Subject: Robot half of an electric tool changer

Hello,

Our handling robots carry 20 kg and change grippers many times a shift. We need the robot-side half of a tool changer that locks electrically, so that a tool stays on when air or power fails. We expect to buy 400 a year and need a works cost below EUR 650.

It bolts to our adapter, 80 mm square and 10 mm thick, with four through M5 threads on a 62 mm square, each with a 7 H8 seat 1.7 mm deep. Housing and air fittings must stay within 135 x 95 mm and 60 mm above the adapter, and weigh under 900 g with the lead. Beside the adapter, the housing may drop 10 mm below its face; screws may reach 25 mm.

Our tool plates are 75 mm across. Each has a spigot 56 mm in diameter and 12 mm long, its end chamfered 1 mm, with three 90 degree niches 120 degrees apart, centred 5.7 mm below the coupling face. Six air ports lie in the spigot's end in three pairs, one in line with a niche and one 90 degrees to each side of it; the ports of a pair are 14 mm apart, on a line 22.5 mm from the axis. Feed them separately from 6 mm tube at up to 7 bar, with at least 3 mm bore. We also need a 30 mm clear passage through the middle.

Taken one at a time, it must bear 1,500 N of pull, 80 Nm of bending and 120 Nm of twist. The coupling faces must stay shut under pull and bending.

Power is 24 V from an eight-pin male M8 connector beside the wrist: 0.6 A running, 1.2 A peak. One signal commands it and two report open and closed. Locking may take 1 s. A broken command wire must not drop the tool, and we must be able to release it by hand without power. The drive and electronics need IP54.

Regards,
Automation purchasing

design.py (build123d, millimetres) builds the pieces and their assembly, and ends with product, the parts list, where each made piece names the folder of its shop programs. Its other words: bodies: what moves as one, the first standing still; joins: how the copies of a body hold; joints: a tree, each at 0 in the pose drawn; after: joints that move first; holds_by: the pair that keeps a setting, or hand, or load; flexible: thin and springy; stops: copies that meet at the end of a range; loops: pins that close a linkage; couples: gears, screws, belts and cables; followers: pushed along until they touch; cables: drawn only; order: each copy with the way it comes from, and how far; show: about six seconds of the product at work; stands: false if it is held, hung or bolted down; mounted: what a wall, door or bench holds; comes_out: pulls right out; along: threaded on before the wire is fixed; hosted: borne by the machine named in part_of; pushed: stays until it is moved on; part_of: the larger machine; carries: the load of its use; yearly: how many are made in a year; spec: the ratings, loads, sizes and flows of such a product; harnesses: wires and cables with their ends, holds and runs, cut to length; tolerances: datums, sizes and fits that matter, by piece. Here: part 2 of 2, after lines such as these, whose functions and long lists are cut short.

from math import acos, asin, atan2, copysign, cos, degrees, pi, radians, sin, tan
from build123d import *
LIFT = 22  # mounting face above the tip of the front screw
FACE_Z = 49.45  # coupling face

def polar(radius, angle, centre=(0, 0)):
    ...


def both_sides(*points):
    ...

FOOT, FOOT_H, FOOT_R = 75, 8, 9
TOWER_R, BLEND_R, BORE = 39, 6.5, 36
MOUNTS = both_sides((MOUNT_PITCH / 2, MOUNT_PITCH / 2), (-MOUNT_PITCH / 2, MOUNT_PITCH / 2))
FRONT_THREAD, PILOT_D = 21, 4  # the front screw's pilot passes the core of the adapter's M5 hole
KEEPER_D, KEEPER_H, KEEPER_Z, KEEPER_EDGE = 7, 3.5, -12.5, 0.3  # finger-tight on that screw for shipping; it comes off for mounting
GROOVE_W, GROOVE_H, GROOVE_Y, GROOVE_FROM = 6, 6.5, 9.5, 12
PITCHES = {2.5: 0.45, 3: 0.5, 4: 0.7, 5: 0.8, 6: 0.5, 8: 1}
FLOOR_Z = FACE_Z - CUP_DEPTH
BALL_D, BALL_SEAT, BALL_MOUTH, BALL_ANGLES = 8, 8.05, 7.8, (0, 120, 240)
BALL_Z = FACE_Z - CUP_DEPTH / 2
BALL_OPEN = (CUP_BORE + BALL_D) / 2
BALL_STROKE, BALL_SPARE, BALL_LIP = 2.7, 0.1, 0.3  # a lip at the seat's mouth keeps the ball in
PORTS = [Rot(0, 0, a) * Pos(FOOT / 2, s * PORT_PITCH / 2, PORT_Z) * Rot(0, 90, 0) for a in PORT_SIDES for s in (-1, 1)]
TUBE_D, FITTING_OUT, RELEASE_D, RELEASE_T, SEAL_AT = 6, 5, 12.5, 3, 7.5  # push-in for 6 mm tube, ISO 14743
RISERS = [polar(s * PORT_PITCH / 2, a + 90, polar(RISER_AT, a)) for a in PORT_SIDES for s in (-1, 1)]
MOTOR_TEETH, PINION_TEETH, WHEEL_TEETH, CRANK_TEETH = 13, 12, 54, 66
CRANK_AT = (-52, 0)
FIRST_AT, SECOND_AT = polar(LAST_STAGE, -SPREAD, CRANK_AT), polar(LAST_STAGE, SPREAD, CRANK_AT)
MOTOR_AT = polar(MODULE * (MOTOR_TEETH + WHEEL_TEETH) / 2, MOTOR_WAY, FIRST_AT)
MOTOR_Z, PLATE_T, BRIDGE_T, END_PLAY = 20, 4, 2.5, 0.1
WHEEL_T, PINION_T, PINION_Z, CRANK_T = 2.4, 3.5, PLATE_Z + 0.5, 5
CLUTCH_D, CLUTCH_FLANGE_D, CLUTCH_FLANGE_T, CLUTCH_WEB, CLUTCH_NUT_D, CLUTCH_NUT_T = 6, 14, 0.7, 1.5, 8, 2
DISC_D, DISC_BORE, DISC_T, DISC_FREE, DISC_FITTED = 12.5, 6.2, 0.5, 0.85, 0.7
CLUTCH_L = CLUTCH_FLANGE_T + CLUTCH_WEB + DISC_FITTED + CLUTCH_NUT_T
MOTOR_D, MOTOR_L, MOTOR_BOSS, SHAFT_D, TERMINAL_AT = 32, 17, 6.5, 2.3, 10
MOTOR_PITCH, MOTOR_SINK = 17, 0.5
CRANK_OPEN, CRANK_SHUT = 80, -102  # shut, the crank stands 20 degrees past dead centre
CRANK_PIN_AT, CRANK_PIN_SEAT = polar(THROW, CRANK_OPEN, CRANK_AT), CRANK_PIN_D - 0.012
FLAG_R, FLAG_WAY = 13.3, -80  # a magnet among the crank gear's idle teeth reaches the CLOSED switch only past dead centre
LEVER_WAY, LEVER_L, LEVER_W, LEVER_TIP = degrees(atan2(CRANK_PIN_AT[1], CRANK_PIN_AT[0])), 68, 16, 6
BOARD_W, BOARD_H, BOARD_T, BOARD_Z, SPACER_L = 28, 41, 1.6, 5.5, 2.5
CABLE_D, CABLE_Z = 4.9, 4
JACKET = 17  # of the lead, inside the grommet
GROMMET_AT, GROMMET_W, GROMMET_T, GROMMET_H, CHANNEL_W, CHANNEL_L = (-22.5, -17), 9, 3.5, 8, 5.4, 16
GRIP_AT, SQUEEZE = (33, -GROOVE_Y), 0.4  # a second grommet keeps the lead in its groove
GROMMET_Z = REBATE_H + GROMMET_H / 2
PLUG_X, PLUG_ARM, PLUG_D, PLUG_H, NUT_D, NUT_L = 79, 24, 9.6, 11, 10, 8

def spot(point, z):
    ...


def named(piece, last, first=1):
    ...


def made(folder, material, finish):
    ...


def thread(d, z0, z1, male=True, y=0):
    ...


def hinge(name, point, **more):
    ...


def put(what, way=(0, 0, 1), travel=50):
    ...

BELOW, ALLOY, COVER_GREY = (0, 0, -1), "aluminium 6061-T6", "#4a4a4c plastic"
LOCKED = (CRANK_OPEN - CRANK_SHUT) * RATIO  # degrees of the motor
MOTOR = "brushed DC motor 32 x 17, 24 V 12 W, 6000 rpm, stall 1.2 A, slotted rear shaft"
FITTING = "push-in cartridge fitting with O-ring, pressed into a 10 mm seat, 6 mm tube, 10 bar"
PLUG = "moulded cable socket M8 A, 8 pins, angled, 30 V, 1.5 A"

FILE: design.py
CORES = [("CLOSED", 3, "green", 0.05), ("OPEN", 4, "yellow", 0.05), ("+24V", 5, "grey", 0.5), ("COMMAND", 6, "pink", 0.01), ("GND", 8, "red", 0.5)]

product = {
    "name": "Electric robot tool changer, robot side",
    "yearly": 400,
    "pieces": {
        "Body": made("body", ALLOY, "#2f3032 anodised aluminium"),
        "Cup": made("cup", "stainless steel 420", "stainless steel"),
        "Cam ring": made("cam_ring", "stainless steel 440C", "stainless steel"),
        "Shroud": made("shroud", "PA12", COVER_GREY),
        "Lid": made("lid", "PA12", COVER_GREY),
        "Bottom cover": made("bottom_cover", "PA12", COVER_GREY),
        "Lid gasket": made("lid_gasket", "foam", "black rubber"),
        "Cover gasket": made("cover_gasket", "foam", "black rubber"),
        "Wiper": made("wiper", "felt", "grey felt"),
        "Wiper pad": made("wiper_pad", "felt", "grey felt"),
        "Grommet": made("grommet", "rubber NBR", "black rubber"),
        "Nozzle": made("nozzle", "rubber PU", "#f01010 plastic"),
        "Motor plate": made("motor_plate", ALLOY, "aluminium"),
        "Gear bridge": made("gear_bridge", ALLOY, "aluminium"),
        "Motor pinion": made("motor_pinion", "brass C360", "brass"),
        "Clutch hub": made("clutch_hub", "phosphor bronze", "bronze") | {"threads": [thread(CLUTCH_D, CLUTCH_L, CLUTCH_L - CLUTCH_NUT_T - DISC_T)]},
        "Clutch wheel": made("clutch_wheel", "alloy steel 42CrMo4", "steel"),
        "Wheel": made("wheel", "alloy steel 42CrMo4", "steel"),
        "First pinion": made("first_pinion", "alloy steel 42CrMo4", "steel"),
        "Second pinion": made("second_pinion", "alloy steel 42CrMo4", "steel"),
        "Crank gear": made("crank_gear", "alloy steel 42CrMo4", "steel"),
        "Roller": made("roller", "bearing steel 100Cr6", "ground steel"),
        "Board": made("board", "FR4", "green plastic"),
        "Centring bush": made("centring_bush", "stainless steel 303", "stainless steel"),
        "Pilot screw": made("pilot_screw", "stainless steel 17-4PH", "stainless steel") | {"hosted": True, "threads": [thread(5, -FOOT_H / 2, -FRONT_THREAD)]},
        "Keeper nut": made("keeper_nut", "stainless steel 303", "stainless steel") | {"threads": [thread(5, 0, KEEPER_H, False)]},
        "Ball": {"bought": "BALL 8", "material": "stainless steel 440C"},
        "O-ring": {"bought": "ORING 4x1.5", "material": "rubber NBR"},
        "Fitting": {"bought": FITTING, "material": "brass", "finish": "brass", "grams": 5},
        "Fitting seal": {"bought": FITTING, "material": "rubber NBR", "finish": "black rubber", "grams": 0.06},
        "Release ring": {"bought": FITTING, "material": "pom", "finish": "#5c5c5e plastic", "grams": 0.3},
        "Motor": {"bought": MOTOR, "material": "steel", "finish": "zinc steel", "grams": 46,
                  "threads": [thread(2.5, 0, -3.5, False, y) for _, y in both_sides((0, MOTOR_PITCH / 2))]},
        "Motor shaft": {"bought": MOTOR, "material": "steel", "finish": "steel", "grams": 0.9},
        "Shaft bush": {"bought": "sintered bronze bush 3 x 5 x 3", "material": "sintered bronze SINT-A50, oil-soaked", "finish": "bronze", "grams": 0.25},
        "Disc spring": {"bought": "disc spring DIN 2093 B, 12.5 x 6.2 x 0.5, 293 N", "material": "spring steel 51CrV4", "finish": "phosphated, dark grey",
                        "grams": 0.36, "flexible": True},
        "Clutch nut": {"bought": "slotted round panel nut M6x0.5, 8 wide, 2 thick, brass", "material": "brass", "finish": "nickel", "grams": 0.4,
                       "threads": [thread(CLUTCH_D, 0, CLUTCH_NUT_T, False)]},
        "Blanking plug": {"bought": "rubber blanking plug for a 4 mm hole", "material": "rubber NBR", "finish": "black rubber", "grams": 0.1},
        "Gear pin": {"bought": "hardened dowel pin 3 m6 x 20, steel, ISO 8734", "material": "hardened steel, 60 HRC", "finish": "ground steel", "grams": 1.1},
        "Crank pin": {"bought": "hardened dowel pin 4 m6 x 14, steel, ISO 8734", "material": "hardened steel, 60 HRC", "finish": "ground steel", "grams": 1.4},
        "Dowel": {"bought": "hardened dowel pin 5 m6 x 16, steel, ISO 8734", "material": "hardened steel, 60 HRC", "finish": "ground steel", "grams": 2.5},
        "Diamond pin": {"bought": "diamond locating pin 5 m6 x 16, hardened steel", "material": "hardened steel, 60 HRC", "finish": "ground steel", "grams": 2.3},
        "Magnet": {"bought": "MAGNET 3x3"},
        "Spacer": {"bought": "solder-in threaded spacer M2.5 x 2.5", "material": "steel", "finish": "tin", "grams": 0.4,
                   "threads": [thread(2.5, -SPACER_L, BOARD_T - 0.2, False)]},
        "Plug": {"bought": PLUG, "material": "TPU", "finish": "#3c3c3e plastic", "grams": 4},
        "Plug nut": {"bought": PLUG, "material": "brass", "finish": "nickel", "grams": 2, "threads": [thread(8, 0, NUT_L - 1.5, False)]},
        "Cup screw": {"bought": "low head socket screw DIN 7984 M4x12, A2-70", "material": "stainless steel 304", "finish": "stainless steel", "grams": 1.7,
                      "threads": [thread(4, 0, -12)]},
        "Lid screw": {"bought": "ISO4762 M3x14", "finish": "stainless steel"},
        "Cap screw": {"bought": "ISO4762 M3x10", "finish": "stainless steel"},
        "Motor screw": {"bought": "ISO10642 M2.5x6"},
        "Cover screw": {"bought": "ISO10642 M2.5x8", "finish": "stainless steel"},
        "Board screw": {"bought": "ISO10642 M2.5x6", "finish": "stainless steel"},
        "Tab screw": {"bought": "countersunk cross-recess screw ISO 7046 M2.5x6, A2", "material": "stainless steel 304", "finish": "stainless steel", "grams": 0.3,
                      "threads": [thread(2.5, -1.5, -6)]},
        "Mounting screw": {"bought": "ISO4762 M5x14", "finish": "stainless steel", "hosted": True},
    },
    "bodies": {
        "frame": ["Body-1"],
        "motor": ["Motor shaft-1", "Motor pinion-1"],
        "first": ["First pinion-1", "Clutch hub-1", "Clutch wheel-1", "Disc spring-1", "Clutch nut-1"],
        "second": ["Wheel-1", "Second pinion-1"],
        "crank": ["Crank gear-1", "Crank pin-1", "Magnet-2"],
        "roller": ["Roller-1"],
        "keeper": ["Keeper nut-1"],
        "ring": ["Cam ring-1", "Magnet-1"],
        **{f"ball {k}": [f"Ball-{k}"] for k in (1, 2, 3)},
    },
    "joins": [
        ["Motor pinion-1", "Motor shaft-1", "press"], ["Clutch hub-1", "First pinion-1", "press"], ["Wheel-1", "Second pinion-1", "press"],
        ["Crank pin-1", "Crank gear-1", "press"], ["Magnet-1", "Cam ring-1", "glue"], ["Magnet-2", "Crank gear-1", "glue"],
        *[[felt, "Lid-1", "glue"] for felt in ("Wiper-1", *named("Wiper pad", 2))],
        *[[bush, "Body-1", "glue"] for bush in named("Centring bush", 2)],  # retaining compound
        *[[copy, "Motor plate-1", "press"] for copy in ("Gear pin-1", *named("Shaft bush", 2))],
        *[[bush, "Gear bridge-1", "press"] for bush in named("Shaft bush", 4, 3)],
        *[[copy, "Body-1", "press"] for copy in ("Dowel-1", "Diamond pin-1", *named("Grommet", 2), *named("Fitting", 6))],
        ["Blanking plug-1", "Bottom cover-1", "press"],
        *[[nozzle, "Cup-1", "snap"] for nozzle in named("Nozzle", 6)],
        *[[f"Release ring-{k}", f"Fitting-{k}", "press"] for k in range(1, 7)],  # captive as sold, and pushed in to free the tube
        *[[spacer, "Board-1", "solder"] for spacer in named("Spacer", 2)],
    ],
    "joints": [
        hinge("motor", MOTOR_AT, range=[0, LOCKED]),
        hinge("first", FIRST_AT), hinge("second", SECOND_AT), hinge("crank", CRANK_AT, range=[CRANK_SHUT - CRANK_OPEN, 0]), hinge("ring", (0, 0), at=spot((0, 0), BALL_Z)),
        hinge("roller", CRANK_PIN_AT, on="crank", at=spot(CRANK_PIN_AT, BALL_Z)),
        {"name": "keeper", "type": "screw", "on": "frame", "moves": "keeper", "at": spot(MOUNTS[0], KEEPER_Z), "axis": [0, 0, 1],
         "pitch": PITCHES[5], "range": [-18 * 360, 0], "comes_out": True},
        *[{"name": f"ball {k}", "type": "slide", "on": "frame", "moves": f"ball {k}", "at": spot(polar(BALL_OPEN, a), BALL_Z),
           "axis": [*polar(-1, a), 0], "range": [0, BALL_STROKE + BALL_SPARE], "holds_by": "load"} for k, a in enumerate(BALL_ANGLES, 1)],
    ],
    "stops": [{"joint": "crank", "at": end, "between": ["Crank pin-1", "Gear bridge-1"]} for end in (0, CRANK_SHUT - CRANK_OPEN)],
    "couples": [
        {"follows": "first", "drive": "motor", "ratio": -MOTOR_TEETH / WHEEL_TEETH, "between": ["Clutch wheel-1", "Motor pinion-1"]},
        {"follows": "second", "drive": "first", "ratio": -PINION_TEETH / WHEEL_TEETH, "between": ["Wheel-1", "First pinion-1"]},
        {"follows": "crank", "drive": "second", "ratio": -PINION_TEETH / CRANK_TEETH, "between": ["Crank gear-1", "Second pinion-1"]},
    ],
    "loops": [{"between": ["ring", "roller"], "type": "slot", "at": spot(CRANK_PIN_AT, BALL_Z), "axis": [0, 0, 1], "along": [*polar(1, LEVER_WAY), 0]}],
    # The ramps push the balls in; the tool's spigot pushes them out again.
    "followers": [{"joint": f"ball {k}", "between": [f"Ball-{k}", "Cam ring-1"], "pushed": True} for k in (1, 2, 3)],
    "order": [
        {"put": ["Body-1"]},
        *[put([f"Fitting-{k}", f"Fitting seal-{k}", f"Release ring-{k}"], Plane(port).z_dir, 20) for k, port in enumerate(PORTS, 1)],
        put(["Dowel-1", "Diamond pin-1"]), put(named("Centring bush", 2), BELOW),
        {"group": "controller", "steps": [{"put": ["Board-1"]}, put(named("Spacer", 2), (-1, 0, 0), 10)]},
        put("@controller"), put(named("Board screw", 2), (-1, 0, 0), 15),
        {"group": "drive", "steps": [
            {"put": ["Motor plate-1"]}, put(["Gear pin-1", *named("Shaft bush", 2)]),  # pins and bushes are pressed flush on a flat anvil
            {"group": "motor", "steps": [{"put": ["Motor-1", "Motor shaft-1"]}, put("Motor pinion-1")]},  # flush with the tip, the rear shaft on the anvil
            put("@motor", BELOW), put(named("Motor screw", 2)),
            {"group": "clutch", "steps": [{"put": ["Clutch hub-1"]}, put("Clutch wheel-1"), put("Disc spring-1"), put("Clutch nut-1"), put("First pinion-1")]}, put("@clutch"),
            {"group": "second gear", "steps": [{"put": ["Second pinion-1"]}, put("Wheel-1", BELOW)]}, put("@second gear"),
            {"group": "crank", "steps": [{"put": ["Crank gear-1"]}, put("Crank pin-1"), put("Magnet-2", (*polar(1, CRANK_OPEN + FLAG_WAY), 0), 10)]}, put("@crank"),
            {"group": "bridge", "steps": [{"put": ["Gear bridge-1"]}, put(named("Shaft bush", 4, 3))]}, put("@bridge"), put(named("Cap screw", 2), BELOW)]},
        put("@drive", BELOW), put(named("Cap screw", 6, 3), BELOW),
        put("Roller-1"),
        {"group": "ring", "steps": [{"put": ["Cam ring-1"]}, put("Magnet-1", (*polar(1, LEVER_WAY), 0), 10)]}, put("@ring"),
        put(named("O-ring", 6)),
        {"group": "cup", "steps": [{"put": ["Cup-1"]}, put(named("Nozzle", 6)), *[put(f"Ball-{k}", (*polar(1, a), 0), 15) for k, a in enumerate(BALL_ANGLES, 1)]]},
        put("@cup"), put(named("Cup screw", 4)),
        put(["Plug-1", "Plug nut-1"], BELOW), put(named("Grommet", 2), BELOW),  # the grommets go onto the lead before it is crimped, and in with it
        put("Cover gasket-1", BELOW), put("Bottom cover-1", BELOW), put(named("Cover screw", 4), BELOW), put("Blanking plug-1", BELOW),
        {"group": "lid", "steps": [{"put": ["Lid-1"]}, put("Wiper-1", BELOW), put(named("Wiper pad", 2), BELOW)]},
        put("Lid gasket-1"), {"put": ["@lid"], "path": [[-1, 0, 1], [0, 0, 50]]},  # pushed on from behind, to lay the felt against ring and rim
        put(named("Lid screw", 3) + ["Cap screw-7"]),
        put(named("Mounting screw", 3) + ["Pilot screw-1"], travel=80), put("Keeper nut-1", BELOW),
        put("Shroud-1"), put("Tab screw-1", (0, -1, 0), 25), put("Tab screw-2", (0, 1, 0), 25),
    ],
    "harnesses": [
        {"name": "Lead", "after": "Grommet-1",
         "ends": {"robot": {"on": "Plug nut-1", "drawn": "Plug-1", "by": "M8 8", "at": spot((PLUG_X - PLUG_ARM, -GROOVE_Y), CABLE_Z), "out": [-1, 0, 0]},
                  "strip": {"by": "strip", "at": spot((GROMMET_AT[0] - JACKET, GROMMET_AT[1]), GROMMET_Z), "along": [-1, 0, 0]},
                  "board": {"board": "Board-1", "ref": "J1", "fitted_in_place": True}},
         "holds": {"grommet": {"by": "Grommet-1", "at": spot(GROMMET_AT, GROMMET_Z), "along": [-1, 0, 0]},
                   "grip": {"by": "Grommet-2", "at": spot(GRIP_AT, CABLE_Z), "along": [-1, 0, 0]}},
         "runs": [["robot", PLUG_X - PLUG_ARM - GRIP_AT[0], "grip", 60, *[spot(polar(BORE / 2 + CABLE_D, a), GROMMET_Z) for a in (-45, -90)], "grommet", JACKET, "strip"],
                  ["strip", 42, spot((-55, -13), 1), spot((-64, -9), -3), "board"]],
         "cables": [{"kind": "8x0.14 grey PUR cable", "d": CABLE_D, "from": "robot", "to": "strip",
                     "cores": [[net, str(pin), str(pin), colour, amps] for net, pin, colour, amps in CORES]}],
         "wires": [[net, f"strip.{pin}", f"board.{k}", f"0.14 mm2 {colour}", amps] for k, (net, pin, colour, amps) in enumerate(CORES, 1)]},
        {"name": "Motor wires", "after": "Cup screw-1",
         "ends": {"motor": {"on": "Motor-1", "by": "solder", "at": spot(polar(TERMINAL_AT + 1, 180, MOTOR_AT), MOTOR_Z - MOTOR_L - 2),
                            "out": [-1, 0, 0], "row": [0, 1, 0], "pitch": 5},
                  "board": {"board": "Board-1", "ref": "J2"}},
         "runs": [["motor", 22, spot((-65, 5), -3), "board"]],
         "wires": [["MOTOR_A", "board.1", "motor.1", "AWG26 red", 0.5], ["MOTOR_B", "board.2", "motor.2", "AWG26 black", 0.5]]},
    ],
    "tolerances": {"Motor pinion": {"features": [{"at": [0, 0, PINION_T / 2], "size": "H6"}]}},
    "show": [{"move": {"motor": LOCKED}, "seconds": 3.5}, {"move": {"motor": 0}, "seconds": 2.5}],
    "stands": False,
    "mounted": ["Body-1", "Plug nut-1"],
    "part_of": "robot wrist with adapter plate",
    "carries": [{"on": ["Cup-1"], "newtons": 2000, "way": [0, 0, 1]}],  # the tool's loads reach the cup through the balls
    "spec": {
        "volts": 24, "watts": 12, "ip": 54, "grams": 810, "size": [None, FOOT + 2 * FITTING_OUT, None],
        "mates": [["Body-1", "holes 62"], ["Plug nut-1", "M8x1"], *[[fitting, "push-in 6"] for fitting in named("Fitting", 6)]],
        "work": [{"drive": "motor", "by": "motor", "out": "ball 1", "travel": BALL_STROKE, "newtons": 3000, "rated": 35}],
        "loads": [{"on": "Cup-1", "newtons": 2000, "way": [0, 0, 1], "at": spot((0, 0), BALL_Z)},
                  {"on": "Cup-1", "newtons": 1000, "way": [1, 0, 0], "at": spot((0, 0), FACE_Z + 100)},  # 100 Nm of bending
                  {"on": "Cup-1", "newtons": 1000, "way": [0, 1, 0], "at": spot((150, 0), BALL_Z)},  # 150 Nm of twist
                  {"in": "Body-1", "bar": 8}],
        "flows": [{"of": "air", "bar": 6, "in": list(port.position + (0, 0, LIFT)), "out": spot(riser, FLOOR_Z - 1), "bore": 3} for port, riser in zip(PORTS, RISERS)],
    },
}
